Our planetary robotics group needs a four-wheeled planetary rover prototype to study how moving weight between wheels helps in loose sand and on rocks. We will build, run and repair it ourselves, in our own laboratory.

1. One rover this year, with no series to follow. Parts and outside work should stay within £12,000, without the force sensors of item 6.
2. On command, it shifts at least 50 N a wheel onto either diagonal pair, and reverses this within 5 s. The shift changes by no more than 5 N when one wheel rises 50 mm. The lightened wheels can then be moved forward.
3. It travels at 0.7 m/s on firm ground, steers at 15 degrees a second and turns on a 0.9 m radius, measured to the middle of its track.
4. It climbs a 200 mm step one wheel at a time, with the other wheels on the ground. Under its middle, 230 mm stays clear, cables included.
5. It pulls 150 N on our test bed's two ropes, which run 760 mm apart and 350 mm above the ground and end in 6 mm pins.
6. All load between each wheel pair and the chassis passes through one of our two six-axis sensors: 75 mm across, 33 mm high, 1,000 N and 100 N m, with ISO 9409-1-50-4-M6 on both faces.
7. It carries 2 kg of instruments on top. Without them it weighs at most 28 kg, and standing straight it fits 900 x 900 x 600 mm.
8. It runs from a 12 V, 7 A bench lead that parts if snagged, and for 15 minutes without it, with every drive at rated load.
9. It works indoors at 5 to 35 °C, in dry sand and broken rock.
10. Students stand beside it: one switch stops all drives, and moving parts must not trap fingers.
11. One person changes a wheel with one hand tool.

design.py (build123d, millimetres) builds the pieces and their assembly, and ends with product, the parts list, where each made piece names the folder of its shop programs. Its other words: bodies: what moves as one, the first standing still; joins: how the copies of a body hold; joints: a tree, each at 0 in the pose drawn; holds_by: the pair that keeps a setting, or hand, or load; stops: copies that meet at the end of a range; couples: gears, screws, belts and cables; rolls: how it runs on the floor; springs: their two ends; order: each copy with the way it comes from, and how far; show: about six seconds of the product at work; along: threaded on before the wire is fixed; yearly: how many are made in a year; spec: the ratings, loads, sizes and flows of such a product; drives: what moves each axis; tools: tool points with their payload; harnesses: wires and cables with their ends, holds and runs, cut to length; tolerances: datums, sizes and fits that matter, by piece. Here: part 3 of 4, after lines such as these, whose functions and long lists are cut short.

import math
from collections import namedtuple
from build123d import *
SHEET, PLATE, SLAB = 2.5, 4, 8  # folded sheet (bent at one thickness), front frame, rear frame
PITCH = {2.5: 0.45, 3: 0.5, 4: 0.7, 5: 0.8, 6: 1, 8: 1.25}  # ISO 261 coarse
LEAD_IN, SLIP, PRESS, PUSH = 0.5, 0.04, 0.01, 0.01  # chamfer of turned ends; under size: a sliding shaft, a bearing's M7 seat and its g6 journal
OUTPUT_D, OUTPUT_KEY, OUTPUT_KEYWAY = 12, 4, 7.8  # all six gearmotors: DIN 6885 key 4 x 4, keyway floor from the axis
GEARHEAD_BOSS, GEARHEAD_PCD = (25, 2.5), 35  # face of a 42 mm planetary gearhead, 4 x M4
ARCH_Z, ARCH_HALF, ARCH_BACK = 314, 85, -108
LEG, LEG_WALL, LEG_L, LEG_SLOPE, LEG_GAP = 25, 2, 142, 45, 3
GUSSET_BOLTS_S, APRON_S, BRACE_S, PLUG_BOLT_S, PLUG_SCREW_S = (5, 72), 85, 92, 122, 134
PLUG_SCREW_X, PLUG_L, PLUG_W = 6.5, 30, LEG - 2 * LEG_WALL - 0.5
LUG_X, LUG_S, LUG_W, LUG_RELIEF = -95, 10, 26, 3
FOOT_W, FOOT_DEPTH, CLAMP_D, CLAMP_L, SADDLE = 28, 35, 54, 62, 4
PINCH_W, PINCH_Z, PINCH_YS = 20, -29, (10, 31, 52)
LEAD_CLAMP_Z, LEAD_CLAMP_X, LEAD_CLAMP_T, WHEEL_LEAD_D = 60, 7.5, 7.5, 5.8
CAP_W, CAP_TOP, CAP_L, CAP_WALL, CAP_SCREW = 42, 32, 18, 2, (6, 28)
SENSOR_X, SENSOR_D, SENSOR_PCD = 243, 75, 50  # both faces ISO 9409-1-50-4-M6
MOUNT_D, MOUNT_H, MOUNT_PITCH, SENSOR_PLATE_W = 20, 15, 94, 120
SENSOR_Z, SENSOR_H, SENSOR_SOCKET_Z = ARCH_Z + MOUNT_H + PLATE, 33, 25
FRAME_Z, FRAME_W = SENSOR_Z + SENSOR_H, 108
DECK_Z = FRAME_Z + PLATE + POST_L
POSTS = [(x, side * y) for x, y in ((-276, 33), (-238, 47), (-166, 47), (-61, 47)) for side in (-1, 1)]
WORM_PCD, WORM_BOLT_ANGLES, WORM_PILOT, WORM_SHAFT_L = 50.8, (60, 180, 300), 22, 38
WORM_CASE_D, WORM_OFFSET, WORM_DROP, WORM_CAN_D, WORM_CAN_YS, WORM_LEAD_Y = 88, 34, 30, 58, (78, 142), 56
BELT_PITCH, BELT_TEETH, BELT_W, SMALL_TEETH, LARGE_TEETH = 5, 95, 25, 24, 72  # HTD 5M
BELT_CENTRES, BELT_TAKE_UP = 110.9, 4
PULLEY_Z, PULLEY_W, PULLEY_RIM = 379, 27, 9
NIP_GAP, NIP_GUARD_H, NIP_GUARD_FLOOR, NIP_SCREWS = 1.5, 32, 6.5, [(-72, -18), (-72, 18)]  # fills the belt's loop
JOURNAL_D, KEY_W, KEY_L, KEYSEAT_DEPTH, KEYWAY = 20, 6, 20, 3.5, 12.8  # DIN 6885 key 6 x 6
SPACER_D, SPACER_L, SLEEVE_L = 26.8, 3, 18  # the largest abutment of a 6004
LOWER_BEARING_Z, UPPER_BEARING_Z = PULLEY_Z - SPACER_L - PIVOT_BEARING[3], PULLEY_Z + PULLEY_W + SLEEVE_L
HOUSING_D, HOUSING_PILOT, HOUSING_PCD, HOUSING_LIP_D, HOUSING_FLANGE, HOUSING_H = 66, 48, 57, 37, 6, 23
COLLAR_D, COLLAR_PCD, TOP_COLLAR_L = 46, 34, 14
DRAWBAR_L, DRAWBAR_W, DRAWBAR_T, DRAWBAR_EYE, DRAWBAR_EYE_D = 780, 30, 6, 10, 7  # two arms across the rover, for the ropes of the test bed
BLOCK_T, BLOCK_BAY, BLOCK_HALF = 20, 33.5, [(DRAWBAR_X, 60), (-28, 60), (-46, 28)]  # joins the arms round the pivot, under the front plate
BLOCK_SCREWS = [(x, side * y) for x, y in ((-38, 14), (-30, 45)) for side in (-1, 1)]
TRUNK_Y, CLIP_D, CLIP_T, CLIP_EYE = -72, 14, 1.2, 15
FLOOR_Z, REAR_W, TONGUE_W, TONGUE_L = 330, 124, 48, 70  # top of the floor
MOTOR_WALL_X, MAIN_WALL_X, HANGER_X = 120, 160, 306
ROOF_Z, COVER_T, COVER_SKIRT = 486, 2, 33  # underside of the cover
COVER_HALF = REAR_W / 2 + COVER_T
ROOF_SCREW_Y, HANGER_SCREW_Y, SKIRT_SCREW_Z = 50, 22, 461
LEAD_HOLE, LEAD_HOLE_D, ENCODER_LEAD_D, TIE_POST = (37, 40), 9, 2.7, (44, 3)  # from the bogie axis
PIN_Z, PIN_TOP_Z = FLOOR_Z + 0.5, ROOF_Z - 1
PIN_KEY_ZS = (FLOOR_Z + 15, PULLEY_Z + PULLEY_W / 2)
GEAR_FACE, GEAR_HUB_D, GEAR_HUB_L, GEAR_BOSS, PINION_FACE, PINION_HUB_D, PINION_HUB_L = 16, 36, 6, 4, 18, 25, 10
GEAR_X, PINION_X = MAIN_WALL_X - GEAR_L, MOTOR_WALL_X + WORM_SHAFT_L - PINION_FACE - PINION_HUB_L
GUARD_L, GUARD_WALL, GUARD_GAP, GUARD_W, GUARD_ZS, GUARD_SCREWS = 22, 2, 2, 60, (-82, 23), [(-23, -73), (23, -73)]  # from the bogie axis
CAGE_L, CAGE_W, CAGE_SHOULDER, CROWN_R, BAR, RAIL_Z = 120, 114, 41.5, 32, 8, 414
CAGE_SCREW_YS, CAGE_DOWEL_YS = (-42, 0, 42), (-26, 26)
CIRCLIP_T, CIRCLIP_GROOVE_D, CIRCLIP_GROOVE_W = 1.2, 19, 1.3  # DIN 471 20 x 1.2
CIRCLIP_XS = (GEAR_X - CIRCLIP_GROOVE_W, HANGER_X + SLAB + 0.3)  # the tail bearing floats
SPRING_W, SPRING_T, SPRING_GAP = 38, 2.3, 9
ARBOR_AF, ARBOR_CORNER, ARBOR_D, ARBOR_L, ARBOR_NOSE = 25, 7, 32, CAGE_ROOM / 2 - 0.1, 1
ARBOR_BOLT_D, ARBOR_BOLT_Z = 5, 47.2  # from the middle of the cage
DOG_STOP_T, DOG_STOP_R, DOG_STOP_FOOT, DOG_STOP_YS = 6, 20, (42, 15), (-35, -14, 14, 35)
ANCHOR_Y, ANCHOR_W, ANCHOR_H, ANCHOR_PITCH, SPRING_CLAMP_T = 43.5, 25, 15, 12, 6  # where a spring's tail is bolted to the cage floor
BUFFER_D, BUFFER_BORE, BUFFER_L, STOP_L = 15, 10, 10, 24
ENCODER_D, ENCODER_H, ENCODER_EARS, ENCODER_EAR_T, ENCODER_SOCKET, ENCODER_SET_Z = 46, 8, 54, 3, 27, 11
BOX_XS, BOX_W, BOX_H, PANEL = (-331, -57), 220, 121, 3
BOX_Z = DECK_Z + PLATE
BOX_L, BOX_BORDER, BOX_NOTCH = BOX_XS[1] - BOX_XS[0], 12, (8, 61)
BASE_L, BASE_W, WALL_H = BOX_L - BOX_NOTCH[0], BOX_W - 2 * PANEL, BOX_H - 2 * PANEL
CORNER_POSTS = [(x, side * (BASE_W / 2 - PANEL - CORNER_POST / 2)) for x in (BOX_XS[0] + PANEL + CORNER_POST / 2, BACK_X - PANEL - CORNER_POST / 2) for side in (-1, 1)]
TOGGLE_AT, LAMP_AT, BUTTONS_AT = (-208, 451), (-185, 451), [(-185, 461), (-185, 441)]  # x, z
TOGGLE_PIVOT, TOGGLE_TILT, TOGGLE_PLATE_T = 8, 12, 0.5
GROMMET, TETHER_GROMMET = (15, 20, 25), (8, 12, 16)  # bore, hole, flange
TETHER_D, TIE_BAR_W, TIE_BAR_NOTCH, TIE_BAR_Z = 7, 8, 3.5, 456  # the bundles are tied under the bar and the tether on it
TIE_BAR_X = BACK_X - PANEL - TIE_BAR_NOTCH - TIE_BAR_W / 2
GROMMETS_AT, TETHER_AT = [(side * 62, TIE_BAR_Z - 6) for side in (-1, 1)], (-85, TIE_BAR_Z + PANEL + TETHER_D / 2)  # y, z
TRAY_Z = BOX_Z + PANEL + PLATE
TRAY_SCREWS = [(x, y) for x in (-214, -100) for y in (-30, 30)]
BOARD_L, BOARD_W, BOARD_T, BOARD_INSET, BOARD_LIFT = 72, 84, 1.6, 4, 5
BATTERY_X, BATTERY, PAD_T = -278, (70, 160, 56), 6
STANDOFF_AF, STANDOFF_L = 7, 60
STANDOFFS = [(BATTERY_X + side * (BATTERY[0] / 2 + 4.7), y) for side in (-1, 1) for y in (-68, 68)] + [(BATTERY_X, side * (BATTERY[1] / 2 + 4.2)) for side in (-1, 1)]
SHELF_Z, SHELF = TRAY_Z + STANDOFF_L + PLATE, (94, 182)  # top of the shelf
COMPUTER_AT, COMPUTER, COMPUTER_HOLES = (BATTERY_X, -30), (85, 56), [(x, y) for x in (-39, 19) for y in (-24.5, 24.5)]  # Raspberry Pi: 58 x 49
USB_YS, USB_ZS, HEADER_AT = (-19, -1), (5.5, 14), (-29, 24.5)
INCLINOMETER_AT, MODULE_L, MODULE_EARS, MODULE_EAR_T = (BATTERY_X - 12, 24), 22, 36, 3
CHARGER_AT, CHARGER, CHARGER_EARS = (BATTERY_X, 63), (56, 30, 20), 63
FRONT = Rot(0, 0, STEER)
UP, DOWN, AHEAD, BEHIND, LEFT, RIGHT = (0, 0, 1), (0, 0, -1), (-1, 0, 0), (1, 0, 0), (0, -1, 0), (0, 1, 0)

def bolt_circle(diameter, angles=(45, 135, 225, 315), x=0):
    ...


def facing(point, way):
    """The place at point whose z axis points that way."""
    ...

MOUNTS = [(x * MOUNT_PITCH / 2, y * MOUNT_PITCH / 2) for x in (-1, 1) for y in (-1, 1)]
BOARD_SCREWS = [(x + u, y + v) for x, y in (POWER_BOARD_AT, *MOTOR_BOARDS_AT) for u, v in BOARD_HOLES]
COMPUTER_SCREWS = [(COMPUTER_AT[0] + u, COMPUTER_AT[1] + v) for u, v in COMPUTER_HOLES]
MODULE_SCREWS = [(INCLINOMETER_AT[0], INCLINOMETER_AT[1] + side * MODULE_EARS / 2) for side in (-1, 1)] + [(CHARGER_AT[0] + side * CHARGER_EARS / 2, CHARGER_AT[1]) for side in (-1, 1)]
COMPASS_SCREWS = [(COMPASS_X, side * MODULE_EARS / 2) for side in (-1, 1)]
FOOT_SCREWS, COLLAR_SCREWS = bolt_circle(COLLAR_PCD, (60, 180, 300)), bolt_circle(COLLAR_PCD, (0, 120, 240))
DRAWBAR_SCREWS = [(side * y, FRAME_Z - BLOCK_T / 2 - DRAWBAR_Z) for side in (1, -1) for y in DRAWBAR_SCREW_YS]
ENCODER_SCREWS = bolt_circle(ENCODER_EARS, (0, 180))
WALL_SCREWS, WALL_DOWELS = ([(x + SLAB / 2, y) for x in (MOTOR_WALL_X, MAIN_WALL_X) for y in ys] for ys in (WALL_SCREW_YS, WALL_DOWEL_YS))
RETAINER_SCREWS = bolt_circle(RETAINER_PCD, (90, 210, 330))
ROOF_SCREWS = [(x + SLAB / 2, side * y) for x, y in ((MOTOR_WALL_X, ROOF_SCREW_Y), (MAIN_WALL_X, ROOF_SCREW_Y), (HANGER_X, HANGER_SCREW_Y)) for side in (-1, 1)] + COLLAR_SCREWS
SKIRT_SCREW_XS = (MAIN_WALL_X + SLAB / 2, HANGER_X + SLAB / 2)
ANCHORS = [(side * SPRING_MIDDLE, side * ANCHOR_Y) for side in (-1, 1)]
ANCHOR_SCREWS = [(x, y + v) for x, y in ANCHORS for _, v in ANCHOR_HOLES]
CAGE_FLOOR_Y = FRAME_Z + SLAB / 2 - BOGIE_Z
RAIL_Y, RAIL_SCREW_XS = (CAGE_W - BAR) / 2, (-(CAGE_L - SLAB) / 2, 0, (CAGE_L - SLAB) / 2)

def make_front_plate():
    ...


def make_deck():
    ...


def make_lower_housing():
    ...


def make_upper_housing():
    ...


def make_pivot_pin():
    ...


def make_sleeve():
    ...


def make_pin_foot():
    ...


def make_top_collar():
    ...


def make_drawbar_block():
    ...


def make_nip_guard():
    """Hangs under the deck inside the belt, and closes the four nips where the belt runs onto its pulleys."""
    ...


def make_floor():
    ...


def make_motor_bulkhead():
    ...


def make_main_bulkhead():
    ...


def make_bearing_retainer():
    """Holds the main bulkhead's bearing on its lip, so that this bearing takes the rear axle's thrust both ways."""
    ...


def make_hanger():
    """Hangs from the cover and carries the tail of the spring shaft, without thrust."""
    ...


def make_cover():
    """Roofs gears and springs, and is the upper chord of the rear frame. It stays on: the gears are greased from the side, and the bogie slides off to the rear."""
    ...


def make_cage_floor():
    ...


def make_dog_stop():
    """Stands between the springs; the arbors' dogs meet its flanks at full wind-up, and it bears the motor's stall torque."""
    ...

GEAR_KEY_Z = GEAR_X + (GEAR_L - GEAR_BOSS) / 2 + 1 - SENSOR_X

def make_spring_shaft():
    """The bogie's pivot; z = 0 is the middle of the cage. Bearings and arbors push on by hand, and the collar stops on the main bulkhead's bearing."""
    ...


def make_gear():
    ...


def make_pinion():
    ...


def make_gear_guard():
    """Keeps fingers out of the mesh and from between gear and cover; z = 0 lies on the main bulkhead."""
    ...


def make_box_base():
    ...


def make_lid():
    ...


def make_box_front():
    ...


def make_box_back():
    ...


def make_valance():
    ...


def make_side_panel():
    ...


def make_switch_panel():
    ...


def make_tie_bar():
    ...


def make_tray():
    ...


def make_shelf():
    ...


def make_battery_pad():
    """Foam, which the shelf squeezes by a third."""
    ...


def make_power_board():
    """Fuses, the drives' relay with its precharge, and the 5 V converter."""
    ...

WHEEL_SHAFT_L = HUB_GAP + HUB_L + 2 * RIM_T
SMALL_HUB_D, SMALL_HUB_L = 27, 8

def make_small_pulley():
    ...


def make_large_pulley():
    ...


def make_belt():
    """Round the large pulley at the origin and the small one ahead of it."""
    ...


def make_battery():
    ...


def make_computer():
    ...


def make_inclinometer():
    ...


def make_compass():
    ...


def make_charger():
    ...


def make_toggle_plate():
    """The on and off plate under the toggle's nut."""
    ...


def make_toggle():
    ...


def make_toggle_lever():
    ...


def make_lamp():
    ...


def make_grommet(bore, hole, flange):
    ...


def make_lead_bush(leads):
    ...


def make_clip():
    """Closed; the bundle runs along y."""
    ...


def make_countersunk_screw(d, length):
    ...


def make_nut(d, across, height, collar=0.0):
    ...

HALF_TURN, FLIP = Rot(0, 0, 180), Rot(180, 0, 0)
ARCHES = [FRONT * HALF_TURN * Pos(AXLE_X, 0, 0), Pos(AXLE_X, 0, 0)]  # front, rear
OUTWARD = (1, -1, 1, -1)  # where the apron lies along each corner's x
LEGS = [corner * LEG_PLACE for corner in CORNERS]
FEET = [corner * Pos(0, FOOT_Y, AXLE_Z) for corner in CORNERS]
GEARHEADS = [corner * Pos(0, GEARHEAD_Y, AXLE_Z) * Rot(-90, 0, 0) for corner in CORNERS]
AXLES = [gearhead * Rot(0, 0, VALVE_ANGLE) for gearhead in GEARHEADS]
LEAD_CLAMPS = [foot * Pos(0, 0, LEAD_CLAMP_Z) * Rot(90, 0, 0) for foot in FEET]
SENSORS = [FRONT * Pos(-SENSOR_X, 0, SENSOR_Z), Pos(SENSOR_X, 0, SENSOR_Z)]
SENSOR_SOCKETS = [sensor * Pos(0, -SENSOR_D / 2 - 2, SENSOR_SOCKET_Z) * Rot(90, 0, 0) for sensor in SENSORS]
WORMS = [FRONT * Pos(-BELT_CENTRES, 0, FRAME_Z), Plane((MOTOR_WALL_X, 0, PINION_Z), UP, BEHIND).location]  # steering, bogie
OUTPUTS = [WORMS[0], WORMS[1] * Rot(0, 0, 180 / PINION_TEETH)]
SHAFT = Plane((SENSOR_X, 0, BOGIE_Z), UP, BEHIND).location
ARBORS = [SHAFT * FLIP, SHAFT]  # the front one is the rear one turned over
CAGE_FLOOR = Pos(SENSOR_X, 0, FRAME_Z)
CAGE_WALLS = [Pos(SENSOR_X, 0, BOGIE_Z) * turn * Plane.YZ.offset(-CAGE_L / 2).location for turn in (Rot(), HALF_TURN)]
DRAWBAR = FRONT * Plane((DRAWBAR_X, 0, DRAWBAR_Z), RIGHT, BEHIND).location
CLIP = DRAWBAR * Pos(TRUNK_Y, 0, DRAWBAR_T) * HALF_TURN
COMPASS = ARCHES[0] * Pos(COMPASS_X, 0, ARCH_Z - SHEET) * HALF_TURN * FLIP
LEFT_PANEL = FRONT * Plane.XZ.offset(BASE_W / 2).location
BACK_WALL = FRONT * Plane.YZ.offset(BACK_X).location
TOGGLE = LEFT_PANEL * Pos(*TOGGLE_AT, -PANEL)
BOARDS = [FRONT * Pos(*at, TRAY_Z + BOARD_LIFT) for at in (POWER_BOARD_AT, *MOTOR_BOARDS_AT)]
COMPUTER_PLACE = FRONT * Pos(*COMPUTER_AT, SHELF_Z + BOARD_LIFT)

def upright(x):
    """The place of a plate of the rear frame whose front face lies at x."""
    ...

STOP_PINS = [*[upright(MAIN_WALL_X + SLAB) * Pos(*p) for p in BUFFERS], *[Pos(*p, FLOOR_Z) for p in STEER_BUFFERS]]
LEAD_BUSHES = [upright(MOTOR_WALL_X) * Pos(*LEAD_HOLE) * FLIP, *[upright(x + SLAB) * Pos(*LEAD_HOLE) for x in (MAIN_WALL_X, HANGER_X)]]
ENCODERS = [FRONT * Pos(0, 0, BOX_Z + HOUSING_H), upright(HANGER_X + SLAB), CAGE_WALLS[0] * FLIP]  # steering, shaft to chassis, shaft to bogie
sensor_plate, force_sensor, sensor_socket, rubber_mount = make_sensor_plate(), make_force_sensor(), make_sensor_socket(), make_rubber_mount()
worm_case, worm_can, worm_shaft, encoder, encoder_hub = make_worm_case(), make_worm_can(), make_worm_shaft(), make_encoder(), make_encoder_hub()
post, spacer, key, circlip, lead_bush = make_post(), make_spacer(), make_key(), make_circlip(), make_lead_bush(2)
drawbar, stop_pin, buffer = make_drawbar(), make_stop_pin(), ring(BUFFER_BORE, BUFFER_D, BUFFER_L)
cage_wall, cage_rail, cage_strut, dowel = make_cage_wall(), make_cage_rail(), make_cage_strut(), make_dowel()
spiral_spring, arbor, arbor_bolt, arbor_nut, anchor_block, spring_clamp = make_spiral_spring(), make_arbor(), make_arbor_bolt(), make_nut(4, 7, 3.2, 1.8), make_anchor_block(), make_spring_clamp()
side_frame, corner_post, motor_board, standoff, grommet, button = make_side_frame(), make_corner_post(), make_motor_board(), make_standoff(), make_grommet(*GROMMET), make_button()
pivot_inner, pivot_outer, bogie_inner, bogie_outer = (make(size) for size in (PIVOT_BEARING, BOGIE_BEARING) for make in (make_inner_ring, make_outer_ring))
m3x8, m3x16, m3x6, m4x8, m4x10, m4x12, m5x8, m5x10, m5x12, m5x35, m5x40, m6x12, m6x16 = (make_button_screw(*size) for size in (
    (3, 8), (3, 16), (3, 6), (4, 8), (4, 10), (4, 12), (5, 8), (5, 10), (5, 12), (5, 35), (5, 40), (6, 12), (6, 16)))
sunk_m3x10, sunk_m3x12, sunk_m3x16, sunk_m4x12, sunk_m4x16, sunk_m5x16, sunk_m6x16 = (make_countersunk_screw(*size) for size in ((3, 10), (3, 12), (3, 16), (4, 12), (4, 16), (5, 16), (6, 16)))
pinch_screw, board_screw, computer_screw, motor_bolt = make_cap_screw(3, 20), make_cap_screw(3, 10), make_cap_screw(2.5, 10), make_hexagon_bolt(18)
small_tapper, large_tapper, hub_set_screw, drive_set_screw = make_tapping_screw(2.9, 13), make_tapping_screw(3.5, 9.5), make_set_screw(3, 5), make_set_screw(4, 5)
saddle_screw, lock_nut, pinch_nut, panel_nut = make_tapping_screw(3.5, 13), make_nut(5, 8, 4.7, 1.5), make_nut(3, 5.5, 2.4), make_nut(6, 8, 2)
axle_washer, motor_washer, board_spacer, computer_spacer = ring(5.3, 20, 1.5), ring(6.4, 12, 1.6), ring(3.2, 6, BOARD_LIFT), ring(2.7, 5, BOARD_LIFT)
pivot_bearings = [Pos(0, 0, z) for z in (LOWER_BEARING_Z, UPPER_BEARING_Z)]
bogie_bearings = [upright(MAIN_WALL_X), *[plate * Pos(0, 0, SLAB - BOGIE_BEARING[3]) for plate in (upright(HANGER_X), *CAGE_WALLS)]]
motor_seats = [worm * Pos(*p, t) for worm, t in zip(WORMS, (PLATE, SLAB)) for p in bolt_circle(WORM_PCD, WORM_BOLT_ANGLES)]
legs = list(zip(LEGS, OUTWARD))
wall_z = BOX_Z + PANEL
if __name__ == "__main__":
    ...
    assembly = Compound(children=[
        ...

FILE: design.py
        *[place * Pos(0, BRACE_S) * m5x35 for place in LEGS],  # Brace bolt
        *[place * facing((0, BRACE_S, -LEG - SHEET), DOWN) * lock_nut for place in LEGS],  # Brace nut
        *[place * Pos(out * LUG_X, LUG_S) * m5x12 for place, out in legs],  # Lug bolt
        *[place * facing((out * LUG_X, LUG_S, -2 * SHEET), DOWN) * lock_nut for place, out in legs],  # Lug nut
        *[place * facing((out * LEG / 2, PLUG_BOLT_S, -LEG / 2), (out, 0, 0)) * m5x35 for place, out in legs],  # Foot bolt
        *[place * facing((-out * LEG / 2, PLUG_BOLT_S, -LEG / 2), (-out, 0, 0)) * lock_nut for place, out in legs],  # Foot nut
        *[place * Pos(out * PLUG_SCREW_X, PLUG_SCREW_S) * large_tapper for place, out in legs],  # Foot screw
        *[place * facing((0, PLUG_SCREW_S, -LEG - SADDLE), DOWN) * saddle_screw for place in LEGS],  # Saddle screw
        *[place * facing((PINCH_W / 2, y, PINCH_Z), BEHIND) * pinch_screw for place in FEET for y in PINCH_YS],  # Pinch screw
        *[place * Plane((3 - PINCH_W / 2, y, PINCH_Z), RIGHT, AHEAD).location * pinch_nut for place in FEET for y in PINCH_YS],  # Pinch nut
        *[place * facing((side * CAP_W / 2, *CAP_SCREW), (side, 0, 0)) * small_tapper for place in FEET for side in (-1, 1)],  # Cap screw
        *[place * Pos(side * LEAD_CLAMP_X, 0, LEAD_CLAMP_T) * small_tapper for place in LEAD_CLAMPS for side in (-1, 1)],  # Lead clamp screw
        *[place * Pos(*p, -PLATE - MOUNT_H) * rubber_mount for place in SENSORS for p in MOUNTS],  # Rubber mount
        *[place * facing((*p, -PLATE - MOUNT_H - SHEET), DOWN) * m5x8 for place in SENSORS for p in MOUNTS],  # Lower mount screw
        *[place * Pos(*p) * m5x10 for place in SENSORS for p in MOUNTS],  # Upper mount screw
        *[place * Pos(0, 0, -PLATE) * sensor_plate for place in SENSORS],  # Sensor plate
        *[place * force_sensor for place in SENSORS],  # Force sensor
        *[place * sensor_socket for place in SENSOR_SOCKETS],  # Force sensor socket
        *[place * facing((*p, -PLATE), DOWN) * m6x12 for place in SENSORS for p in bolt_circle(SENSOR_PCD)],  # Sensor screw
        *[SENSORS[0] * Pos(*p, SENSOR_H + PLATE) * m6x12 for p in bolt_circle(SENSOR_PCD)],  # Sensor screw
        *[SENSORS[1] * Pos(*p, SENSOR_H + SLAB) * m6x16 for p in bolt_circle(SENSOR_PCD)],  # Cage floor screw

        FRONT * Pos(0, 0, FRAME_Z) * make_front_plate(),  # Front plate-1
        FRONT * Pos(0, 0, DECK_Z) * make_deck(),  # Deck-1
        *[FRONT * Pos(*p, FRAME_Z + PLATE) * post for p in POSTS],  # Post
        *[FRONT * facing((*p, FRAME_Z), DOWN) * sunk_m4x12 for p in POSTS],  # Post screw
        *[FRONT * Pos(*p, BOX_Z) * sunk_m4x12 for p in POSTS],  # Deck screw
        FRONT * Pos(0, 0, FRAME_Z + PLATE) * make_lower_housing(),  # Lower housing-1
        FRONT * Pos(0, 0, BOX_Z) * make_upper_housing(),  # Upper housing-1
        *[FRONT * facing((*p, z), DOWN) * m4x10 for z in (FRAME_Z, DECK_Z) for p in bolt_circle(HOUSING_PCD)],  # Housing screw
        *[place * pivot_inner for place in pivot_bearings],  # Pivot bearing inner ring
        *[place * pivot_outer for place in pivot_bearings],  # Pivot bearing outer ring
        Pos(0, 0, PIN_Z) * make_pivot_pin(),  # Pivot pin-1
        *[Pos(0, 0, z - SPACER_L) * spacer for z in (LOWER_BEARING_Z, PULLEY_Z)],  # Spacer
        Pos(0, 0, PULLEY_Z + PULLEY_W) * make_sleeve(),  # Sleeve-1
        *[Pos(0, 0, z) * key for z in PIN_KEY_ZS],  # Key
        SHAFT * Pos(0, 0, GEAR_KEY_Z) * key,  # Key-3
        Pos(0, 0, FLOOR_Z) * make_pin_foot(),  # Pin foot-1
        Pos(0, 0, ROOF_Z - TOP_COLLAR_L) * make_top_collar(),  # Top collar-1
        *[DRAWBAR * turn * drawbar for turn in (Pos(), Pos(0, 0, DRAWBAR_T) * Rot(0, 180, 0))],  # Drawbar
        *[DRAWBAR * Pos(*p, DRAWBAR_T) * m5x12 for p in DRAWBAR_SCREWS],  # Drawbar screw
        FRONT * Pos(0, 0, FRAME_Z - BLOCK_T) * make_drawbar_block(),  # Drawbar block-1
        *[FRONT * Pos(*p, FRAME_Z + PLATE) * sunk_m4x12 for p in BLOCK_SCREWS],  # Block screw
        CLIP * make_clip(),  # Clip-1
        CLIP * Pos(CLIP_EYE, 0, 2 * CLIP_T) * m4x8,  # Clip screw-1
        *[facing((*p, FLOOR_Z - SLAB), DOWN) * sunk_m5x16 for p in FOOT_SCREWS],  # Pin foot screw
        facing((0, 0, FLOOR_Z - SLAB), DOWN) * make_countersunk_screw(8, 25),  # Pivot screw-1
        Pos(0, 0, PULLEY_Z) * make_large_pulley(),  # Large pulley-1
        FRONT * Pos(-BELT_CENTRES, 0, PULLEY_Z) * make_small_pulley(),  # Small pulley-1
        FRONT * Pos(0, 0, PULLEY_Z + (PULLEY_W - BELT_W) / 2) * make_belt(),  # Belt-1
        FRONT * Pos(0, 0, DECK_Z) * make_nip_guard(),  # Nip guard-1
        *[FRONT * facing((*p, DECK_Z - NIP_GUARD_FLOOR), DOWN) * m4x10 for p in NIP_SCREWS],  # Nip guard screw
        *[place * worm_case for place in WORMS],  # Worm gear case
        *[place * facing((WORM_OFFSET, WORM_CAN_YS[0], -WORM_DROP), RIGHT) * worm_can for place in WORMS],  # Worm motor can
        *[place * worm_shaft for place in OUTPUTS],  # Worm motor shaft
        *[place * motor_washer for place in motor_seats],  # Motor washer
        *[place * Pos(0, 0, 1.6) * motor_bolt for place in motor_seats],  # Motor bolt
        OUTPUTS[0] * facing((OUTPUT_KEYWAY + 4.7, 0, PULLEY_Z - SMALL_HUB_L / 2 - FRAME_Z), BEHIND) * drive_set_screw,  # Drive set screw-1
        OUTPUTS[1] * facing((OUTPUT_KEYWAY + 4.7, 0, PINION_X + PINION_HUB_L / 2 - MOTOR_WALL_X), BEHIND) * drive_set_screw,  # Drive set screw-2

        Pos(0, 0, FLOOR_Z - SLAB) * make_floor(),  # Floor-1
        upright(MOTOR_WALL_X) * make_motor_bulkhead(),  # Motor bulkhead-1
        upright(MAIN_WALL_X) * make_main_bulkhead(),  # Main bulkhead-1
        upright(HANGER_X) * make_hanger(),  # Hanger-1
        Pos(0, 0, ROOF_Z) * make_cover(),  # Cover-1
        *[facing((*p, FLOOR_Z - SLAB), DOWN) * sunk_m4x16 for p in WALL_SCREWS],  # Bulkhead screw
        *[Pos(*p, FLOOR_Z - SLAB) * dowel for p in WALL_DOWELS],  # Bulkhead dowel

        upright(MAIN_WALL_X - SHEET) * make_bearing_retainer(),  # Bearing retainer-1
        *[upright(MAIN_WALL_X - SHEET) * Pos(*p) * FLIP * sunk_m3x10 for p in RETAINER_SCREWS],  # Retainer screw
        *[Pos(*p, ROOF_Z + COVER_T) * m4x10 for p in ROOF_SCREWS],  # Cover screw
        *[facing((x, side * COVER_HALF, SKIRT_SCREW_Z), (0, side, 0)) * m4x10 for side in (-1, 1) for x in SKIRT_SCREW_XS],  # Skirt screw
        *[place * stop_pin for place in STOP_PINS],  # Stop pin
        *[place * Pos(0, 0, STOP_L - BUFFER_L) * buffer for place in STOP_PINS],  # Buffer
        *[place * Pos(0, 0, -SLAB) * FLIP * sunk_m6x16 for place in STOP_PINS],  # Stop screw
        upright(MOTOR_WALL_X) * Pos(*TIE_POST, -STANDOFF_L) * standoff,  # Tie post-1
        upright(MOTOR_WALL_X) * Pos(*TIE_POST, SLAB) * sunk_m4x16,  # Tie post screw-1
        *[place * lead_bush for place in LEAD_BUSHES[:2]],  # Lead bush
        LEAD_BUSHES[2] * make_lead_bush(1),  # Hanger bush-1
        OUTPUTS[1] * Pos(0, 0, PINION_X - MOTOR_WALL_X) * make_pinion(),  # Pinion-1
        SHAFT * Pos(0, 0, GEAR_X - SENSOR_X) * make_gear(),  # Gear-1
        upright(MAIN_WALL_X) * make_gear_guard(),  # Gear guard-1
        *[upright(MAIN_WALL_X) * Pos(*p, -6) * FLIP * m4x12 for p in GUARD_SCREWS],  # Guard screw
        SHAFT * make_spring_shaft(),  # Spring shaft-1
        *[upright(x + (CIRCLIP_GROOVE_W - CIRCLIP_T) / 2) * circlip for x in CIRCLIP_XS],  # Circlip
        *[place * bogie_inner for place in bogie_bearings],  # Bogie bearing inner ring
        *[place * bogie_outer for place in bogie_bearings],  # Bogie bearing outer ring
        *[place * arbor for place in ARBORS],  # Arbor
        *[place * facing((0, -ARBOR_AF / 2, ARBOR_BOLT_Z), LEFT) * arbor_bolt for place in ARBORS],  # Arbor bolt
        *[place * facing((0, ARBOR_AF / 2, ARBOR_BOLT_Z), RIGHT) * arbor_nut for place in ARBORS],  # Arbor nut
        *[place * Pos(0, 0, SPRING_GAP / 2) * spiral_spring for place in ARBORS],  # Spiral spring
        *[CAGE_FLOOR * Pos(*p, SLAB) * anchor_block for p in ANCHORS],  # Anchor block
        *[CAGE_FLOOR * Pos(*p, SLAB + ANCHOR_H + SPRING_T) * spring_clamp for p in ANCHORS],  # Spring clamp
        *[CAGE_FLOOR * Pos(*p) * FLIP * m5x35 for p in ANCHOR_SCREWS],  # Anchor screw
        upright(SENSOR_X - DOG_STOP_T / 2) * make_dog_stop(),  # Dog stop-1
        *[CAGE_FLOOR * Pos(0, y) * FLIP * sunk_m4x16 for y in DOG_STOP_YS],  # Dog stop screw
        *[place * cage_wall for place in CAGE_WALLS],  # Cage wall
        CAGE_FLOOR * make_cage_floor(),  # Cage floor-1
        *[Pos(SENSOR_X, side * RAIL_Y, RAIL_Z) * cage_rail for side in (-1, 1)],  # Cage rail
        *[Pos(SENSOR_X, side * RAIL_Y, FRAME_Z + SLAB) * cage_strut for side in (-1, 1)],  # Cage strut
        *[facing((SENSOR_X, side * RAIL_Y, FRAME_Z), DOWN) * m3x16 for side in (-1, 1)],  # Strut screw
        *[Pos(SENSOR_X + x, side * RAIL_Y, RAIL_Z + BAR) * sunk_m3x16 for side in (-1, 1) for x in RAIL_SCREW_XS],  # Rail screw
        *[place * facing((y, CAGE_FLOOR_Y, 0), DOWN) * sunk_m4x16 for place in CAGE_WALLS for y in CAGE_SCREW_YS],  # Cage wall screw
        *[place * Pos(y, CAGE_FLOOR_Y) * dowel for place in CAGE_WALLS for y in CAGE_DOWEL_YS],  # Cage dowel
        *[place * encoder for place in ENCODERS],  # Encoder
        *[place * encoder_hub for place in ENCODERS],  # Encoder hub
        *[place * Pos(*p, ENCODER_EAR_T) * m3x8 for place in ENCODERS for p in ENCODER_SCREWS],  # Encoder screw
        *[place * facing((SLIP / 2 - JOURNAL_D / 2 - 5, 0, ENCODER_SET_Z), AHEAD) * hub_set_screw for place in ENCODERS],  # Encoder set screw

        FRONT * Pos(0, 0, BOX_Z) * make_box_base(),  # Box base-1
        FRONT * Pos(0, 0, wall_z + WALL_H) * make_lid(),  # Lid-1
        FRONT * Pos(0, 0, BOX_Z) * Plane.YZ.offset(BOX_XS[0]).location * make_box_front(),  # Box front-1
        BACK_WALL * Pos(0, wall_z, -PANEL) * make_box_back(),  # Box back-1
        BACK_WALL * Pos(0, BOX_Z + BOX_NOTCH[1], BOX_NOTCH[0] - PANEL) * make_valance(),  # Valance-1
        *[LEFT_PANEL * Pos(BOX_XS[0], BOX_Z, z) * side_frame for z in (0, -BASE_W - PANEL)],  # Side frame
        LEFT_PANEL * Pos(BOX_XS[0] + PANEL, wall_z, -PANEL) * make_switch_panel(),  # Switch panel-1
        LEFT_PANEL * Pos(BOX_XS[0] + PANEL, wall_z, -BASE_W) * make_side_panel(),  # Side panel-1
        *[FRONT * Pos(*p, wall_z) * corner_post for p in CORNER_POSTS],  # Corner post
        FRONT * Pos(TIE_BAR_X, 0, TIE_BAR_Z) * make_tie_bar(),  # Tie bar-1
        *[FRONT * Pos(*p, BOX_Z + BOX_H) * sunk_m3x12 for p in CORNER_POSTS],  # Lid screw
        *[BACK_WALL * Pos(*p) * grommet for p in GROMMETS_AT],  # Grommet
        BACK_WALL * Pos(*TETHER_AT) * make_grommet(*TETHER_GROMMET),  # Tether grommet-1
        TOGGLE * make_toggle(),  # Toggle switch-1
        TOGGLE * Pos(0, 0, TOGGLE_PIVOT) * Rot(TOGGLE_TILT, 0, 0) * make_toggle_lever(),  # Toggle lever-1
        LEFT_PANEL * Pos(*LAMP_AT) * make_lamp(),  # Lamp-1
        *[LEFT_PANEL * Pos(*p) * button for p in BUTTONS_AT],  # Button
        LEFT_PANEL * Pos(*TOGGLE_AT) * make_toggle_plate(),  # Toggle plate-1
        LEFT_PANEL * Pos(*TOGGLE_AT, TOGGLE_PLATE_T) * make_nut(12, 15, 2.5),  # Toggle nut-1
        *[LEFT_PANEL * Pos(*p, -PANEL) * FLIP * panel_nut for p in (LAMP_AT, *BUTTONS_AT)],  # Panel nut
        FRONT * Pos(0, 0, wall_z) * make_tray(),  # Tray-1
        *[FRONT * Pos(*p, TRAY_Z) * m4x12 for p in TRAY_SCREWS],  # Tray screw
        BOARDS[0] * make_power_board(),  # Power board-1
        *[place * motor_board for place in BOARDS[1:]],  # Motor board
        *[FRONT * Pos(*p, TRAY_Z) * board_spacer for p in BOARD_SCREWS],  # Board spacer
        *[FRONT * Pos(*p, TRAY_Z + BOARD_LIFT + BOARD_T) * board_screw for p in BOARD_SCREWS],  # Board screw
        FRONT * Pos(BATTERY_X, 0, TRAY_Z) * make_battery(),  # Battery-1
        FRONT * Pos(BATTERY_X, 0, TRAY_Z + BATTERY[2]) * make_battery_pad(),  # Battery pad-1
        *[FRONT * Pos(*p, TRAY_Z) * standoff for p in STANDOFFS],  # Standoff
        *[FRONT * facing((*p, z), way) * m4x10 for z, way in ((wall_z, DOWN), (SHELF_Z, UP)) for p in STANDOFFS],  # Standoff screw
        FRONT * Pos(0, 0, SHELF_Z - PLATE) * make_shelf(),  # Shelf-1
        COMPUTER_PLACE * make_computer(),  # Computer-1
        *[FRONT * Pos(*p, SHELF_Z) * computer_spacer for p in COMPUTER_SCREWS],  # Computer spacer
        *[FRONT * Pos(*p, SHELF_Z + BOARD_LIFT + BOARD_T) * computer_screw for p in COMPUTER_SCREWS],  # Computer screw
        FRONT * Pos(*INCLINOMETER_AT, SHELF_Z) * make_inclinometer(),  # Inclinometer-1
        FRONT * Pos(*CHARGER_AT, SHELF_Z) * make_charger(),  # Charger-1
        *[FRONT * Pos(*p, SHELF_Z + MODULE_EAR_T) * m3x6 for p in MODULE_SCREWS],  # Module screw
        COMPASS * make_compass(),  # Compass-1
        *[ARCHES[0] * facing((*p, ARCH_Z - SHEET - MODULE_EAR_T), DOWN) * m3x6 for p in COMPASS_SCREWS],  # Compass screw
    ])


# ================================================================ The product
def spot(place, x=0.0, y=0.0, z=0.0):
    """A point of a place, in the product's frame."""
    return [round(v, 3) for v in (place * Pos(x, y, z)).position]


def way(place, direction=UP):
    """A direction of a place, in the product's frame."""
    return [round(v, 6) for v in (place * Pos(*direction)).position - place.position]


def lot(name, count=1, k=0):
    """The k-th lot of so many copies of a piece."""
    return [f"{name}-{k * count + n + 1}" for n in range(count)]


def lots(counts, k=0):
    return [copy for name, count in counts.items() for copy in lot(name, count, k)]


def put(copies, direction=UP, travel=40, place=Pos()):
    return {"put": [copies] if isinstance(copies, str) else copies, "from": way(place, direction), "travel": travel}


def bearing(kind, n):
    return [f"{kind} bearing {side} ring-{n}" for side in ("inner", "outer")]


def made(material, finish, *names):
    return {name: {"folder": name.lower().replace(" ", "_"), "material": material, "finish": finish} for name in names}


def standard(size, *names, finish="stainless steel"):
    return {name: {"bought": size, "finish": finish} for name in names}


def unit(name, material, finish, grams, threads=(), **more):
    return {"bought": name, "material": material, "finish": finish, "grams": grams, **({"threads": list(threads)} if threads else {}), **more}


def thread(d, start, end, male=False, pitch=None):
    return {"male": male, "d": d, "pitch": pitch or PITCH[d], "from": list(start), "to": list(end)}


WHEEL_MOTOR = "planetary gear motor 42 mm, 12 V, 71:1, 72 rpm, 4.5 N m at 4.5 A, 10 N m peak, output on two sealed 6001 ball races, with incremental encoder"
WORM_MOTOR = "worm gear motor 12 V, 81:1, self-locking, 30 rpm, 13 N m at 8 A, 25 N m peak"
TYRE = "pneumatic turf tyre 210 x 96 for a 4 inch rim, with inner tube, run at 0.3 bar"
FORCE_SENSOR = "six-axis force and torque sensor 75 mm, 1000 N, 100 N m, USB 5 V"
ENCODER = "hollow-shaft absolute encoder, bore 20, 14 bit, SSI, 5 V"
TOGGLE_SWITCH = "single-pole toggle switch with a 12 mm bush and solder lugs, 10 A 30 V"
BARREL = [thread(6, (0, 0, 0), (0, 0, -9), True, 0.75)]

PIECES = {
    **made("aluminium 5052-H32", "aluminium", "Arch plate", "Gusset", "Brace", "Cover", "Tray", "Shelf", "Bearing retainer"),
    **made("aluminium 7075-T6", "aluminium", "Drawbar", "Dog stop"),
    **made("aluminium 6063-T6", "aluminium", "Leg"),
    **made("aluminium 6061-T6", "aluminium", "Hub", "Front plate", "Deck", "Post", "Lower housing", "Upper housing", "Pin foot", "Top collar", "Floor", "Motor bulkhead",
           "Main bulkhead", "Hanger", "Cage wall", "Cage floor", "Cage rail", "Cage strut", "Drawbar block", "Motor tube", "Anchor block"),
    **made("aluminium 6061-T6", "dark grey anodised aluminium", "Sensor plate"),
    **made("aluminium 6061-T6", "#e8920c anodised aluminium", "Outer rim", "Inner rim"),
    **made("alloy steel 42CrMo4", "blackened steel", "Pivot pin", "Spring shaft", "Arbor", "Stop pin", "Spacer", "Sleeve", "Gear", "Pinion"),
    **made("steel C45", "blackened steel", "Spring clamp"),
    **made("PA12", "black plastic", "Foot", "Nip guard", "Gear guard"),
    **made("PETG", "black plastic", "Lead clamp"),
    **made("PETG", "#d9a935 plastic", "Encoder cap"),
    **made("ABS", "white plastic", "Box base", "Lid", "Box front", "Box back", "Valance", "Side frame", "Side panel", "Switch panel", "Corner post", "Tie bar"),
    **made("foam", "black foam", "Battery pad"),
    **made("FR4", "green", "Motor board", "Power board"),
    "Tyre": unit(TYRE, "rubber", "black rubber", 720),
    "Inner tube": unit(TYRE, "butyl rubber", "black rubber", 120),
    "Wheel motor": unit(WHEEL_MOTOR, "steel and zinc", "zinc steel", 640, [thread(4, (*p, 0), (*p, -8.5)) for p in bolt_circle(GEARHEAD_PCD)]),
    "Wheel motor shaft": unit(WHEEL_MOTOR, "steel C45", "steel", 40, [thread(5, (0, 0, WHEEL_SHAFT_L - 1), (0, 0, WHEEL_SHAFT_L - 14))]),
    "Worm gear case": unit(WORM_MOTOR, "aluminium A380", "#808285 paint", 560, [thread(6, (*p, 0), (*p, -14)) for p in bolt_circle(WORM_PCD, WORM_BOLT_ANGLES)]),
    "Worm motor can": unit(WORM_MOTOR, "zinc steel", "#929ba6 paint", 680),
    "Worm motor shaft": unit(WORM_MOTOR, "steel C45", "steel", 57),
    "Force sensor": unit(FORCE_SENSOR, "aluminium 7075-T6", "#17181b anodised aluminium", 300,
                         [thread(6, (*p, a), (*p, b)) for p in bolt_circle(SENSOR_PCD) for a, b in ((0, 10), (SENSOR_H, SENSOR_H - 10))]),
    "Force sensor socket": unit(FORCE_SENSOR, "PC", "#c8231e plastic", 2),
    "Encoder": unit(ENCODER, "PBT-GF30", "black plastic", 16),
    "Encoder hub": unit(ENCODER, "aluminium 6061-T6", "aluminium", 9, [thread(3, (-15, 0, ENCODER_SET_Z), (-JOURNAL_D / 2, 0, ENCODER_SET_Z))]),
    "Rubber mount": unit("rubber mount 20 x 15, type C, tapped M5 in both ends, 70 Shore A", "rubber NR", "black rubber", 14,
                         [thread(5, (0, 0, 0), (0, 0, 6.6)), thread(5, (0, 0, MOUNT_H), (0, 0, MOUNT_H - 6.6))]),
    "Buffer": unit("polyurethane sleeve 10 x 15 x 10, 90 Shore A", "TPU", "black rubber", 1.2),
    "Spiral spring": unit("flat spiral torsion spring 38 x 2.3, 51CrV4 at 48 HRC, 130 N mm a degree, 35 N m, wound to 17.5 N m as fitted", "spring steel", "steel", 795),
    "Arbor bolt": unit("shoulder screw 5 x 25, M4, 12.9", "alloy steel 12.9", "blackened steel", 6.5, [thread(4, (0, 0, -ARBOR_AF), (0, 0, -ARBOR_AF - 8), True)]),
    "Small pulley": unit("timing pulley HTD 5M, 24 teeth, 25 mm belt, bore 12, keyway", "aluminium 6061", "aluminium", 75,
                         [thread(4, (SMALL_HUB_D / 2, 0, -SMALL_HUB_L / 2), (OUTPUT_KEYWAY, 0, -SMALL_HUB_L / 2))]),
    "Large pulley": unit("timing pulley HTD 5M, 72 teeth, 25 mm belt, no flanges, bore 20, keyway", "aluminium 6061", "aluminium", 350),
    "Belt": unit("timing belt round-tooth 5 mm, 25 wide, endless, 475 long, 95 teeth", "rubber", "black rubber", 41, flexible=True),
    "Key": unit("round-ended feather key 6 x 6 x 20 to DIN 6885", "steel C45", "steel", 5.3),
    "Circlip": unit("shaft circlip DIN 471 20 x 1.2, groove 19 x 1.3", "spring steel", "blackened spring steel", 1.3, flexible=True),
    "Battery": unit("LiFePO4 battery pack 12.8 V 10 Ah of high-rate cells, 50 A, 100 A for 10 s, with protection board, 50 A fuse, thermistor and leads", "PVC", "blue plastic", 1100),
    "Charger": unit("DC-DC LiFePO4 charger module, 10 to 15 V in at 7 A, 14.4 V 4.5 A out, current-limited, blocks reverse current and polarity", "aluminium 6063-T6", "black anodised aluminium", 60),
    "Computer": unit("single-board computer 85 x 56, 5 V 5 W, with heat sink", "FR4", "green plastic", 52),
    "Inclinometer": unit("two-axis inclinometer, USB 5 V", "aluminium 6061-T6", "black plastic", 24),
    "Compass": unit("tilt-compensated compass, USB 5 V", "ABS", "blue plastic", 10),
    "Toggle switch": unit(TOGGLE_SWITCH, "brass", "nickel plated", 16, [thread(12, (0, 0, 0.5), (0, 0, 11), True, 0.75)]),
    "Toggle nut": unit("panel nut M12 x 0.75, 15 across flats", "brass", "nickel plated", 1.6, [thread(12, (0, 0, 0), (0, 0, 2.5), pitch=0.75)]),
    "Toggle plate": unit("on-off plate for a 12 mm toggle bush", "aluminium 5052-H32", "dark grey anodised aluminium", 0.4),
    "Toggle lever": unit(TOGGLE_SWITCH, "brass", "chrome", 3),
    "Button": unit("miniature latching push button M6, 0.5 A 30 V", "brass", "black plastic", 2, BARREL),
    "Lamp": unit("panel indicator lamp 6 mm, LED, 12 V DC, white", "brass", "white plastic", 2, BARREL),
    "Panel nut": unit("panel nut M6 x 0.75, 8 across flats", "brass", "nickel plated", 0.5, [thread(6, (0, 0, 0), (0, 0, 2), pitch=0.75)]),
    "Grommet": unit("push-in rubber grommet for a 20 mm hole, 20 x 15, 3 mm panel", "rubber", "black rubber", 2, flexible=True),
    "Tether grommet": unit("push-in rubber grommet for a 12 mm hole, 12 x 8, 3 mm panel", "rubber", "black rubber", 0.9, flexible=True),
    **dict.fromkeys(("Standoff", "Tie post"), unit("hexagon standoff M4 x 60, 7 across flats", "brass", "nickel plated", 19,
                                                   [thread(4, (0, 0, 0), (0, 0, 10)), thread(4, (0, 0, STANDOFF_L), (0, 0, STANDOFF_L - 10))])),
    "Lead bush": unit("split rubber cable bush for a 9 mm hole, grips 4.5 to 6 mm", "rubber", "black rubber", 0.5),
    "Hanger bush": unit("split rubber cable bush for a 9 mm hole, grips 2 to 3.5 mm", "rubber", "black rubber", 0.7),
    "Clip": unit("nylon P-clip 14 mm, 10 wide, M4, black", "PA6", "black plastic", 1.05, flexible=True),
    "Board spacer": unit("nylon spacer sleeve 3.2 x 6 x 5", "PA6", "white plastic", 0.12),
    "Computer spacer": unit("nylon spacer sleeve 2.7 x 5 x 5", "PA6", "white plastic", 0.08),
    "Axle washer": unit("penny washer M5, 20 x 1.5", "stainless steel 304", "stainless steel", 3.4),
    **standard("BEARING 6004", "Pivot bearing inner ring", "Pivot bearing outer ring", finish="steel"),
    **standard("BEARING 6804", "Bogie bearing inner ring", "Bogie bearing outer ring", finish="steel"),
    **standard("ISO7380 M3x6", "Module screw", "Compass screw"),
    **standard("ISO7380 M3x8", "Encoder screw"),
    **standard("ISO7380 M3x16", "Strut screw"),
    **standard("ISO7380 M4x8", "Clip screw"),
    **standard("ISO7380 M4x10", "Housing screw", "Cover screw", "Skirt screw", "Standoff screw", "Gearhead screw", "Nip guard screw"),
    **standard("ISO7380 M4x12", "Rim screw", "Tray screw", "Guard screw"),
    **standard("ISO7380 M5x8", "Lower mount screw"),
    **standard("ISO7380 M5x10", "Upper mount screw"),
    **standard("ISO7380 M5x12", "Axle screw", "Lug bolt", "Drawbar screw"),
    **standard("ISO7380 M5x35", "Brace bolt", "Foot bolt", "Anchor screw"),
    **standard("ISO7380 M5x40", "Gusset bolt"),
    **standard("ISO7380 M6x12", "Sensor screw"),
    **standard("ISO7380 M6x16", "Cage floor screw"),
    **standard("ISO10642 M3x10", "Retainer screw"),
    **standard("ISO10642 M3x12", "Lid screw", finish="white paint"),
    **standard("ISO10642 M3x16", "Rail screw"),
    **standard("ISO10642 M4x12", "Block screw"),
    **standard("ISO10642 M4x12 10.9", "Post screw", "Deck screw", finish="zinc steel"),  # tightened to 3.3 N m
    **standard("ISO10642 M4x16", "Bulkhead screw", "Cage wall screw", "Tie post screw", "Dog stop screw"),
    **standard("ISO10642 M5x16", "Pin foot screw"),
    **standard("ISO10642 M6x16", "Stop screw"),
    **standard("ISO10642 M8x25", "Pivot screw"),
    **standard("ISO4762 M2.5x10", "Computer screw"),
    **standard("ISO4762 M3x10", "Board screw"),
    **standard("ISO4762 M3x20", "Pinch screw"),
    **standard("ISO4017 M6x18", "Motor bolt"),
    **standard("ISO7089 M6", "Motor washer"),
    **standard("ISO4026 M3x5", "Encoder set screw"),
    **standard("ISO4026 M4x5", "Drive set screw"),
    **standard("TAPPING 2.9x13", "Cap screw", "Lead clamp screw"),
    **standard("TAPPING 3.5x9.5", "Foot screw"),
    **standard("TAPPING 3.5x13", "Saddle screw"),
    **standard("ISO7040 M5", "Gusset nut", "Brace nut", "Lug nut", "Foot nut"),
    **standard("ISO10511 M4", "Arbor nut"),
    **standard("ISO4032 M3", "Pinch nut"),
    **standard("ISO2338 4x14", "Bulkhead dowel", "Cage dowel"),
}

WHEELS = ["front left wheel", "front right wheel", "rear right wheel", "rear left wheel"]
BUSHES = [*lot("Lead bush", 2), "Hanger bush-1"]
IN_A_WHEEL = {"Wheel motor shaft": 1, "Hub": 1, "Outer rim": 1, "Inner rim": 1, "Tyre": 1, "Inner tube": 1, "Rim screw": 3, "Axle washer": 1, "Axle screw": 1}
IN_AN_ARCH = {"Arch plate": 1, "Gusset": 1, "Gusset bolt": 4, "Gusset nut": 4, "Leg": 2, "Brace": 2, "Brace bolt": 2, "Brace nut": 2, "Lug bolt": 2, "Lug nut": 2, "Foot": 2,
              "Foot bolt": 2, "Foot nut": 2, "Foot screw": 2, "Saddle screw": 2, "Motor tube": 2, "Wheel motor": 2, "Gearhead screw": 8, "Pinch screw": 6, "Pinch nut": 6,
              "Encoder cap": 2, "Cap screw": 4, "Lead clamp": 2, "Lead clamp screw": 4,
              "Rubber mount": 4, "Lower mount screw": 4, "Upper mount screw": 4, "Sensor plate": 1, "Force sensor": 1, "Force sensor socket": 1, "Sensor screw": 4}
BODIES = {
    "front half": ["Front plate-1"],
    "rear half": ["Floor-1", "Motor bulkhead-1", "Main bulkhead-1", "Hanger-1", "Cover-1", "Pivot pin-1", "Sleeve-1", "Pin foot-1", "Top collar-1", "Pivot screw-1",
                  "Large pulley-1", "Bearing retainer-1", "Gear guard-1", "Encoder hub-1", "Encoder set screw-1", "Tie post-1", "Tie post screw-1",
                  *lots({"Pivot bearing inner ring": 2, "Bogie bearing outer ring": 2, "Spacer": 2, "Key": 2, "Pin foot screw": 3, "Bulkhead screw": 8, "Cover screw": 9,
                         "Skirt screw": 4, "Bulkhead dowel": 4, "Retainer screw": 3, "Guard screw": 2, "Stop pin": 4, "Stop screw": 4, "Buffer": 4, "Lead bush": 2, "Hanger bush": 1}),
                  *lots({"Worm gear case": 1, "Worm motor can": 1, "Motor washer": 3, "Motor bolt": 3, "Encoder": 1, "Encoder screw": 2}, 1)],
    "spring shaft": ["Spring shaft-1", "Gear-1", "Key-3", "Encoder hub-2", "Encoder hub-3", "Encoder set screw-2", "Encoder set screw-3",
                     *lots({"Circlip": 2, "Bogie bearing inner ring": 4, "Arbor": 2, "Arbor bolt": 2, "Arbor nut": 2})],
    "bogie": ["Cage floor-1", "Dog stop-1", *lots({"Cage wall": 2, "Cage rail": 2, "Cage strut": 2, "Strut screw": 2, "Rail screw": 6, "Cage wall screw": 6, "Cage dowel": 4, "Cage floor screw": 4,
                                                   "Anchor block": 2, "Spring clamp": 2, "Anchor screw": 4, "Dog stop screw": 4}),
              *lot("Spiral spring", 2), *lot("Bogie bearing outer ring", 2, 1), *lots({"Encoder": 1, "Encoder screw": 2}, 2), *lots(IN_AN_ARCH, 1)],
    "steering pulley": ["Worm motor shaft-1", "Small pulley-1", "Drive set screw-1"],
    "bogie pinion": ["Worm motor shaft-2", "Pinion-1", "Drive set screw-2"],
    "toggle lever": ["Toggle lever-1"],
    **{wheel: lots(IN_A_WHEEL, k) for k, wheel in enumerate(WHEELS)},
}


def arch_steps(a):
    """An arch with its two wheel drives, built onto its force sensor."""
    arch = ARCHES[a]
    steps = [put(f"@sensor plate {a + 1}", DOWN), put(lot("Sensor screw", 4, a), DOWN), put(lot("Arch plate", 1, a), DOWN), put(lot("Lower mount screw", 4, a), DOWN), put(lot("Leg", 2, a), DOWN, 100),
             put(lot("Gusset", 1, a), DOWN, 130), put(lot("Gusset bolt", 4, a), BEHIND, 50, arch), put(lot("Gusset nut", 4, a), AHEAD, 20, arch)]
    for k in (2 * a, 2 * a + 1):
        leg, foot, out = LEGS[k], FEET[k], OUTWARD[k]
        steps += [put(lot("Foot", 1, k), RIGHT, 40, leg), put(lot("Foot bolt", 1, k), (out, 0, 0), 45, leg), put(lot("Foot nut", 1, k), (-out, 0, 0), 20, leg),
                  put(lot("Foot screw", 1, k), UP, 20, leg), put(lot("Saddle screw", 1, k), DOWN, 20, leg),
                  put(lot("Brace", 1, k), DOWN, 40, leg), put(lots({"Brace bolt": 1, "Lug bolt": 1}, k), UP, 45, leg), put(lots({"Brace nut": 1, "Lug nut": 1}, k), DOWN, 20, leg),
                  put(f"@wheel drive {k + 1}", RIGHT, 90, foot), put(lot("Pinch nut", 3, k), AHEAD, 25, foot), put(lot("Pinch screw", 3, k), BEHIND, 40, foot)]
    return steps


def lead_steps(k):
    """What closes over a wheel motor's lead."""
    return [put(lot("Lead clamp", 1, k), UP, 20, LEAD_CLAMPS[k]), put(lot("Lead clamp screw", 2, k), UP, 25, LEAD_CLAMPS[k]),
            put(lot("Encoder cap", 1, k), LEFT, 35, FEET[k]), put(f"Cap screw-{2 * k + 1}", AHEAD, 20, FEET[k]), put(f"Cap screw-{2 * k + 2}", BEHIND, 20, FEET[k])]


def sensor_group(a):
    return {"group": f"sensor plate {a + 1}", "steps": [{"put": lot("Sensor plate", 1, a)}, put(lot("Rubber mount", 4, a), DOWN), put(lot("Upper mount screw", 4, a))]}


def drive_group(k):
    return {"group": f"wheel drive {k + 1}", "steps": [{"put": lot("Motor tube", 1, k)}, put(lots({"Wheel motor": 1, "Wheel motor shaft": 1}, k), DOWN, 140, GEARHEADS[k]),
                                                       put(lot("Gearhead screw", 4, k), place=GEARHEADS[k])]}


def worm_steps(k):
    worm = WORMS[k]
    return [put(lots({"Worm gear case": 1, "Worm motor can": 1, "Worm motor shaft": 1}, k), DOWN, 50, worm), put(lot("Motor washer", 3, k), place=worm), put(lot("Motor bolt", 3, k), place=worm),
            put(("@belt", "Pinion-1")[k], UP, 50, worm), put(lot("Drive set screw", 1, k), BEHIND, 12, OUTPUTS[k])]


def encoder_steps(k):
    place = ENCODERS[k]
    return [put(lots({"Encoder": 1, "Encoder hub": 1}, k), UP, 70, place), put(lot("Encoder screw", 2, k), UP, 30, place), put(lot("Encoder set screw", 1, k), AHEAD, 30, place)]


def spring_steps(k):
    """A slack spring on its arbor, its tail bolted to the cage floor, and the wall beside it."""
    arbor = ARBORS[k]
    return [put(lot("Anchor block", 1, k)), put(f"@spring {k + 1}", UP, 70, arbor), put(lot("Spring clamp", 1, k), LEFT, 30, arbor), put(lot("Anchor screw", 2, k), DOWN, 75),
            put(lot("Cage dowel", 2, k), UP, 20, arbor), put(f"@cage wall {k + 1}", UP, 30, arbor), put(lot("Cage wall screw", 3, k), UP, 30, arbor)]


def bolt_steps(k):
    return [put(lot("Arbor bolt", 1, k), LEFT, 90, ARBORS[k]), put(lot("Arbor nut", 1, k), RIGHT, 60, ARBORS[k])]


def wheel_steps(k):
    axle = AXLES[k]
    return [{"group": WHEELS[k], "steps": [{"put": lot("Inner rim", 1, k)}, put(lots({"Tyre": 1, "Inner tube": 1}, k), UP, 60, axle), put(lot("Outer rim", 1, k), UP, 80, axle),
                                           put(lot("Hub", 1, k), DOWN, 50, axle), put(lot("Rim screw", 3, k), UP, 80, axle)]},
            put(f"@{WHEELS[k]}", UP, 60, axle), put(lot("Axle washer", 1, k), UP, 70, axle), put(lot("Axle screw", 1, k), UP, 80, axle)]


ORDER = [
    *map(sensor_group, range(2)), *map(drive_group, range(4)),
    {"group": "belt", "steps": [{"put": ["Belt-1"]}, {"put": ["Small pulley-1"], "path": [way(FRONT, (40, 0, 0)), [0, 0, 50]]}]},
    {"group": "front plate", "steps": [{"put": ["Front plate-1"]}, put(lot("Post", 8), UP, 50), put(lot("Post screw", 8), DOWN), *worm_steps(0)[:3],
                                       put("Lower housing-1"), put(lot("Housing screw", 4), DOWN), put(bearing("Pivot", 1), DOWN), put("Drawbar block-1", DOWN, 70), put(lot("Block screw", 4)),
                                       *worm_steps(0)[3:]]},
    {"group": "pivot", "steps": [{"put": ["Deck-1"]}, put("Upper housing-1"), put(lot("Housing screw", 4, 1), DOWN), put(bearing("Pivot", 2)), put("Pivot pin-1", UP, 120),
                                 put("Nip guard-1", DOWN), put(lot("Nip guard screw", 2), DOWN), put("Sleeve-1", DOWN, 110), put("Key-2", BEHIND), put("Large pulley-1", DOWN, 90), put("Spacer-2", DOWN, 60)]},
    {"group": "hanger", "steps": [{"put": ["Hanger-1"]}, put(bearing("Bogie", 2), BEHIND)]},
    *[{"group": f"cage wall {k + 1}", "steps": [{"put": lot("Cage wall", 1, k)}, put(bearing("Bogie", k + 3), place=wall)]} for k, wall in enumerate(CAGE_WALLS)],
    *[{"group": f"spring {k + 1}", "steps": [{"put": lot("Arbor", 1, k)}, put(lot("Spiral spring", 1, k), UP, 60, arbor)]} for k, arbor in enumerate(ARBORS)],
    {"group": "cage", "steps": [
        {"put": ["Cage floor-1"]}, put(["Dog stop-1", *lot("Cage strut", 2)]), put(lots({"Dog stop screw": 4, "Strut screw": 2}), DOWN),
        put(["Force sensor-2", "Force sensor socket-2"], DOWN), put(lot("Cage floor screw", 4), UP, 60), *spring_steps(0), *spring_steps(1),
        put(lot("Cage rail", 2), UP, 70), put(lot("Rail screw", 6), UP, 70), *encoder_steps(2)[:2]]},
    {"group": "bogie motor", "steps": [{"put": ["Motor bulkhead-1"]}, put("Tie post-1", AHEAD), put("Tie post screw-1", BEHIND), *worm_steps(1)]},
    {"group": "floor", "steps": [{"put": ["Floor-1"]}, put(lot("Bulkhead dowel", 2, 1))]},
    {"group": "rear half", "steps": [
        {"put": ["Main bulkhead-1"]}, put(bearing("Bogie", 1), AHEAD), put("Bearing retainer-1", AHEAD), put(lot("Retainer screw", 3), AHEAD),
        put(lot("Stop pin", 2), BEHIND), put(lot("Stop screw", 2), AHEAD), put(lot("Buffer", 2), BEHIND), put("Gear guard-1", AHEAD), put(lot("Guard screw", 2), AHEAD),
        put("Spring shaft-1", BEHIND, 70), put("Key-3", UP, 30), put("Gear-1", AHEAD), put("Circlip-1", AHEAD, 20),
        put("@floor", DOWN), put(lot("Bulkhead screw", 4, 1), DOWN), put("@bogie motor", AHEAD, 60), put(lot("Bulkhead dowel", 2), DOWN), put(lot("Bulkhead screw", 4), DOWN),
        put(lot("Stop pin", 2, 1)), put(lot("Stop screw", 2, 1), DOWN), put(lot("Buffer", 2, 1)),
        put("@cage", BEHIND, 170), put("@hanger", BEHIND), put("Circlip-2", BEHIND, 25), *encoder_steps(1),
        put("Cover-1", UP, 50), put(lot("Cover screw", 6)), put(lot("Skirt screw", 2), LEFT), put(lot("Skirt screw", 2, 1), RIGHT),
        # The bogie's own motor winds the springs, and its worm holds them. Slack, each spring rests its dog on one flank of the stop. The shaft is run until its
        # hole lines up with the front arbor's, and that bolt goes in. It is run on until this dog meets the other flank, 270 degrees on, with the cage on a buffer:
        # there the rear hole lines up with the arbor that is still slack, and its bolt too goes in without load. Run back to the middle, each spring holds 17.5 N m.
        # They are let down in the reverse order.
        *bolt_steps(0), *bolt_steps(1), *encoder_steps(2)[2:], *arch_steps(1)]},
    {"group": "box", "steps": [
        {"put": ["Box base-1"]}, put("Box front-1", AHEAD, 20, FRONT), put(["Switch panel-1", "Side panel-1"], UP, 130), put("Box back-1", UP, 130), put(lot("Corner post", 4), UP, 130),
        put("Tie bar-1", AHEAD, 20, FRONT),
        put("Side frame-1", LEFT, 20, FRONT), put("Side frame-2", RIGHT, 20, FRONT), put("Valance-1", BEHIND, 20, FRONT), put([*lot("Grommet", 2), "Tether grommet-1"], BEHIND, 20, FRONT)]},
    {"group": "tray", "steps": [{"put": ["Tray-1"]}, put(lot("Standoff", 6)), put(lot("Standoff screw", 6), DOWN)]},
    {"put": ["Force sensor-1", "Force sensor socket-1"]}, *arch_steps(0), put("Compass-1", DOWN, 70), put(lot("Compass screw", 2), DOWN, 70),
    put("@front plate", UP, 90), put(lot("Sensor screw", 4, 2), UP, 60),
    put("@pivot", UP, 100), put(lot("Deck screw", 8)),  # the large pulley comes down into the slack belt, and the motor is then slid to tighten it
    put("Spacer-1", DOWN, 50), put("Key-1", BEHIND), put("Pin foot-1", DOWN, 70), *encoder_steps(0), put("Top collar-1"),
    put("@rear half", BEHIND, 120), put(["Pivot screw-1", *lot("Pin foot screw", 3)], DOWN), put(lot("Cover screw", 3, 2)),
    put("Drawbar-1", RIGHT, 40, FRONT), put("Drawbar-2", LEFT, 40, FRONT), put(lot("Drawbar screw", 4), UP, 15, DRAWBAR),
    put("@box", UP, 80), put("@tray", UP, 130), put(lot("Tray screw", 4), UP, 130), put(lot("Board spacer", 16), UP, 130), put(["Power board-1", *lot("Motor board", 3)], UP, 130),

    put(lot("Board screw", 16), UP, 130), put("Battery-1", UP, 130), put("Battery pad-1", UP, 70), put("Shelf-1", UP, 70), put(lot("Standoff screw", 6, 1), UP, 70),
    put(["Toggle switch-1", "Toggle lever-1"], RIGHT, 35, FRONT), put(["Toggle plate-1", "Lamp-1", "Button-1", "Button-2"], LEFT, 30, FRONT),
    put("Toggle nut-1", LEFT, 30, FRONT), put(lot("Panel nut", 3), RIGHT, 25, FRONT),
    put(["Inclinometer-1", "Charger-1", *lot("Computer spacer", 4)], UP, 70), put("Computer-1", UP, 70), put(lots({"Computer screw": 4, "Module screw": 4}), UP, 70),
    *[put(bush, UP, 12, place) for bush, place in zip(BUSHES, LEAD_BUSHES)],
    put("Clip-1", UP, 20, CLIP), put("Clip screw-1", UP, 20, CLIP), *[step for k in range(4) for step in lead_steps(k)],
    put("Lid-1"), put(lot("Lid screw", 4)),
    *[step for k in range(4) for step in wheel_steps(k)],
]


# ---------------------------------------------------------------- Wiring
# Rails
#   VB    12.8 V, 45 A    the battery, behind its own 50 A fuse, by AWG8 and an XT90; the tether tops it up through the charger and F6, 7.5 A
#   VM    12.8 V, 45 A    VB through relay K1, 80 A, then F2 to F4, 20 A for each motor board. The six motors take 34 A at rated torque, and 62 A for
#                         seconds with all at their limits. R5 charges the motor boards' capacitors before K1 closes
#   VSW   12.8 V, 2 A     VB through F5 and Q3, which the upper button turns on: converter, microcontrollers, relay coil
#   +5V   5 V, 3 A        the power board's converter: computer, and by its USB ports the force sensors, inclinometer and compass
# What drives or reads each unit, and the harness that reaches it
#   front wheel motors, 4.5 A, limit 10 A   Motor board-1, 30 A bridges U1 and U2, J2 and J3; their encoders J4 and J5    "Wheels and sensors"
#   rear wheel motors, likewise             Motor board-2                                                                 "Wheels and sensors"
#   force sensors and compass               the computer's USB ports                                                      "Wheels and sensors"
#   worm motors, 8 A, limit 11 A            Motor board-3, J2 and J3; the three absolute encoders J4 to J6                "Chassis joints"
#   stop                                    the toggle opens K1's coil, which cuts all six drives; the lamp hangs on VM   "Switch panel"
#   lower button                            halts the computer                                                            "Switch panel", "Computer"
# Each microcontroller holds its motors to their limit by the bridges' current sense; behind that, each motor has a 10 A fuse. Every encoder line is screened and has an RC filter.
# The worms hold both joints: there are no brakes, and there is no fan.
def front(x, y, z):
    return spot(FRONT, x, y, z)


def socket(board, ref, **more):
    return {"board": board, "ref": ref, "keyed": "numbered sleeve", **more}


def end(copy, by, place, at, out, row, **more):
    return {"on": copy, "by": by, "at": spot(place, *at), "out": way(place, out), "row": way(place, row), **more}


def tie(copy, place, at, along):
    return {"tie": copy, "at": spot(place, *at), "along": way(place, Vector(along).normalized())}


def breakout(at, along):
    return {"at": front(*at), "along": way(FRONT, Vector(along).normalized())}


def usb_port(column, row):
    return end("Computer-1", "USB-A", COMPUTER_PLACE, (COMPUTER[0] / 2 + 2, USB_YS[column], BOARD_T + USB_ZS[row]), BEHIND, RIGHT, keyed="any port serves")


def charger_socket(y, **more):
    return end("Charger-1", "XT30", FRONT * Pos(*CHARGER_AT, SHELF_Z), (CHARGER[0] / 2, y, 14), BEHIND, RIGHT, **more)


def harness(name, ends, runs, holds=None, wires=(), cables=()):
    return {"name": name, "after": "Module screw-4", "ends": ends, "holds": holds or {}, "runs": runs, "wires": list(wires), "cables": list(cables)}


def motor_wires(bridge, source, target, size, amps):
    return [[f"M{bridge}{pole}", f"{source}.{pin}", f"{target}.{pin}", f"{size} silicone {colour}", amps] for pin, pole, colour in ((1, "A", "red"), (2, "B", "black"))]
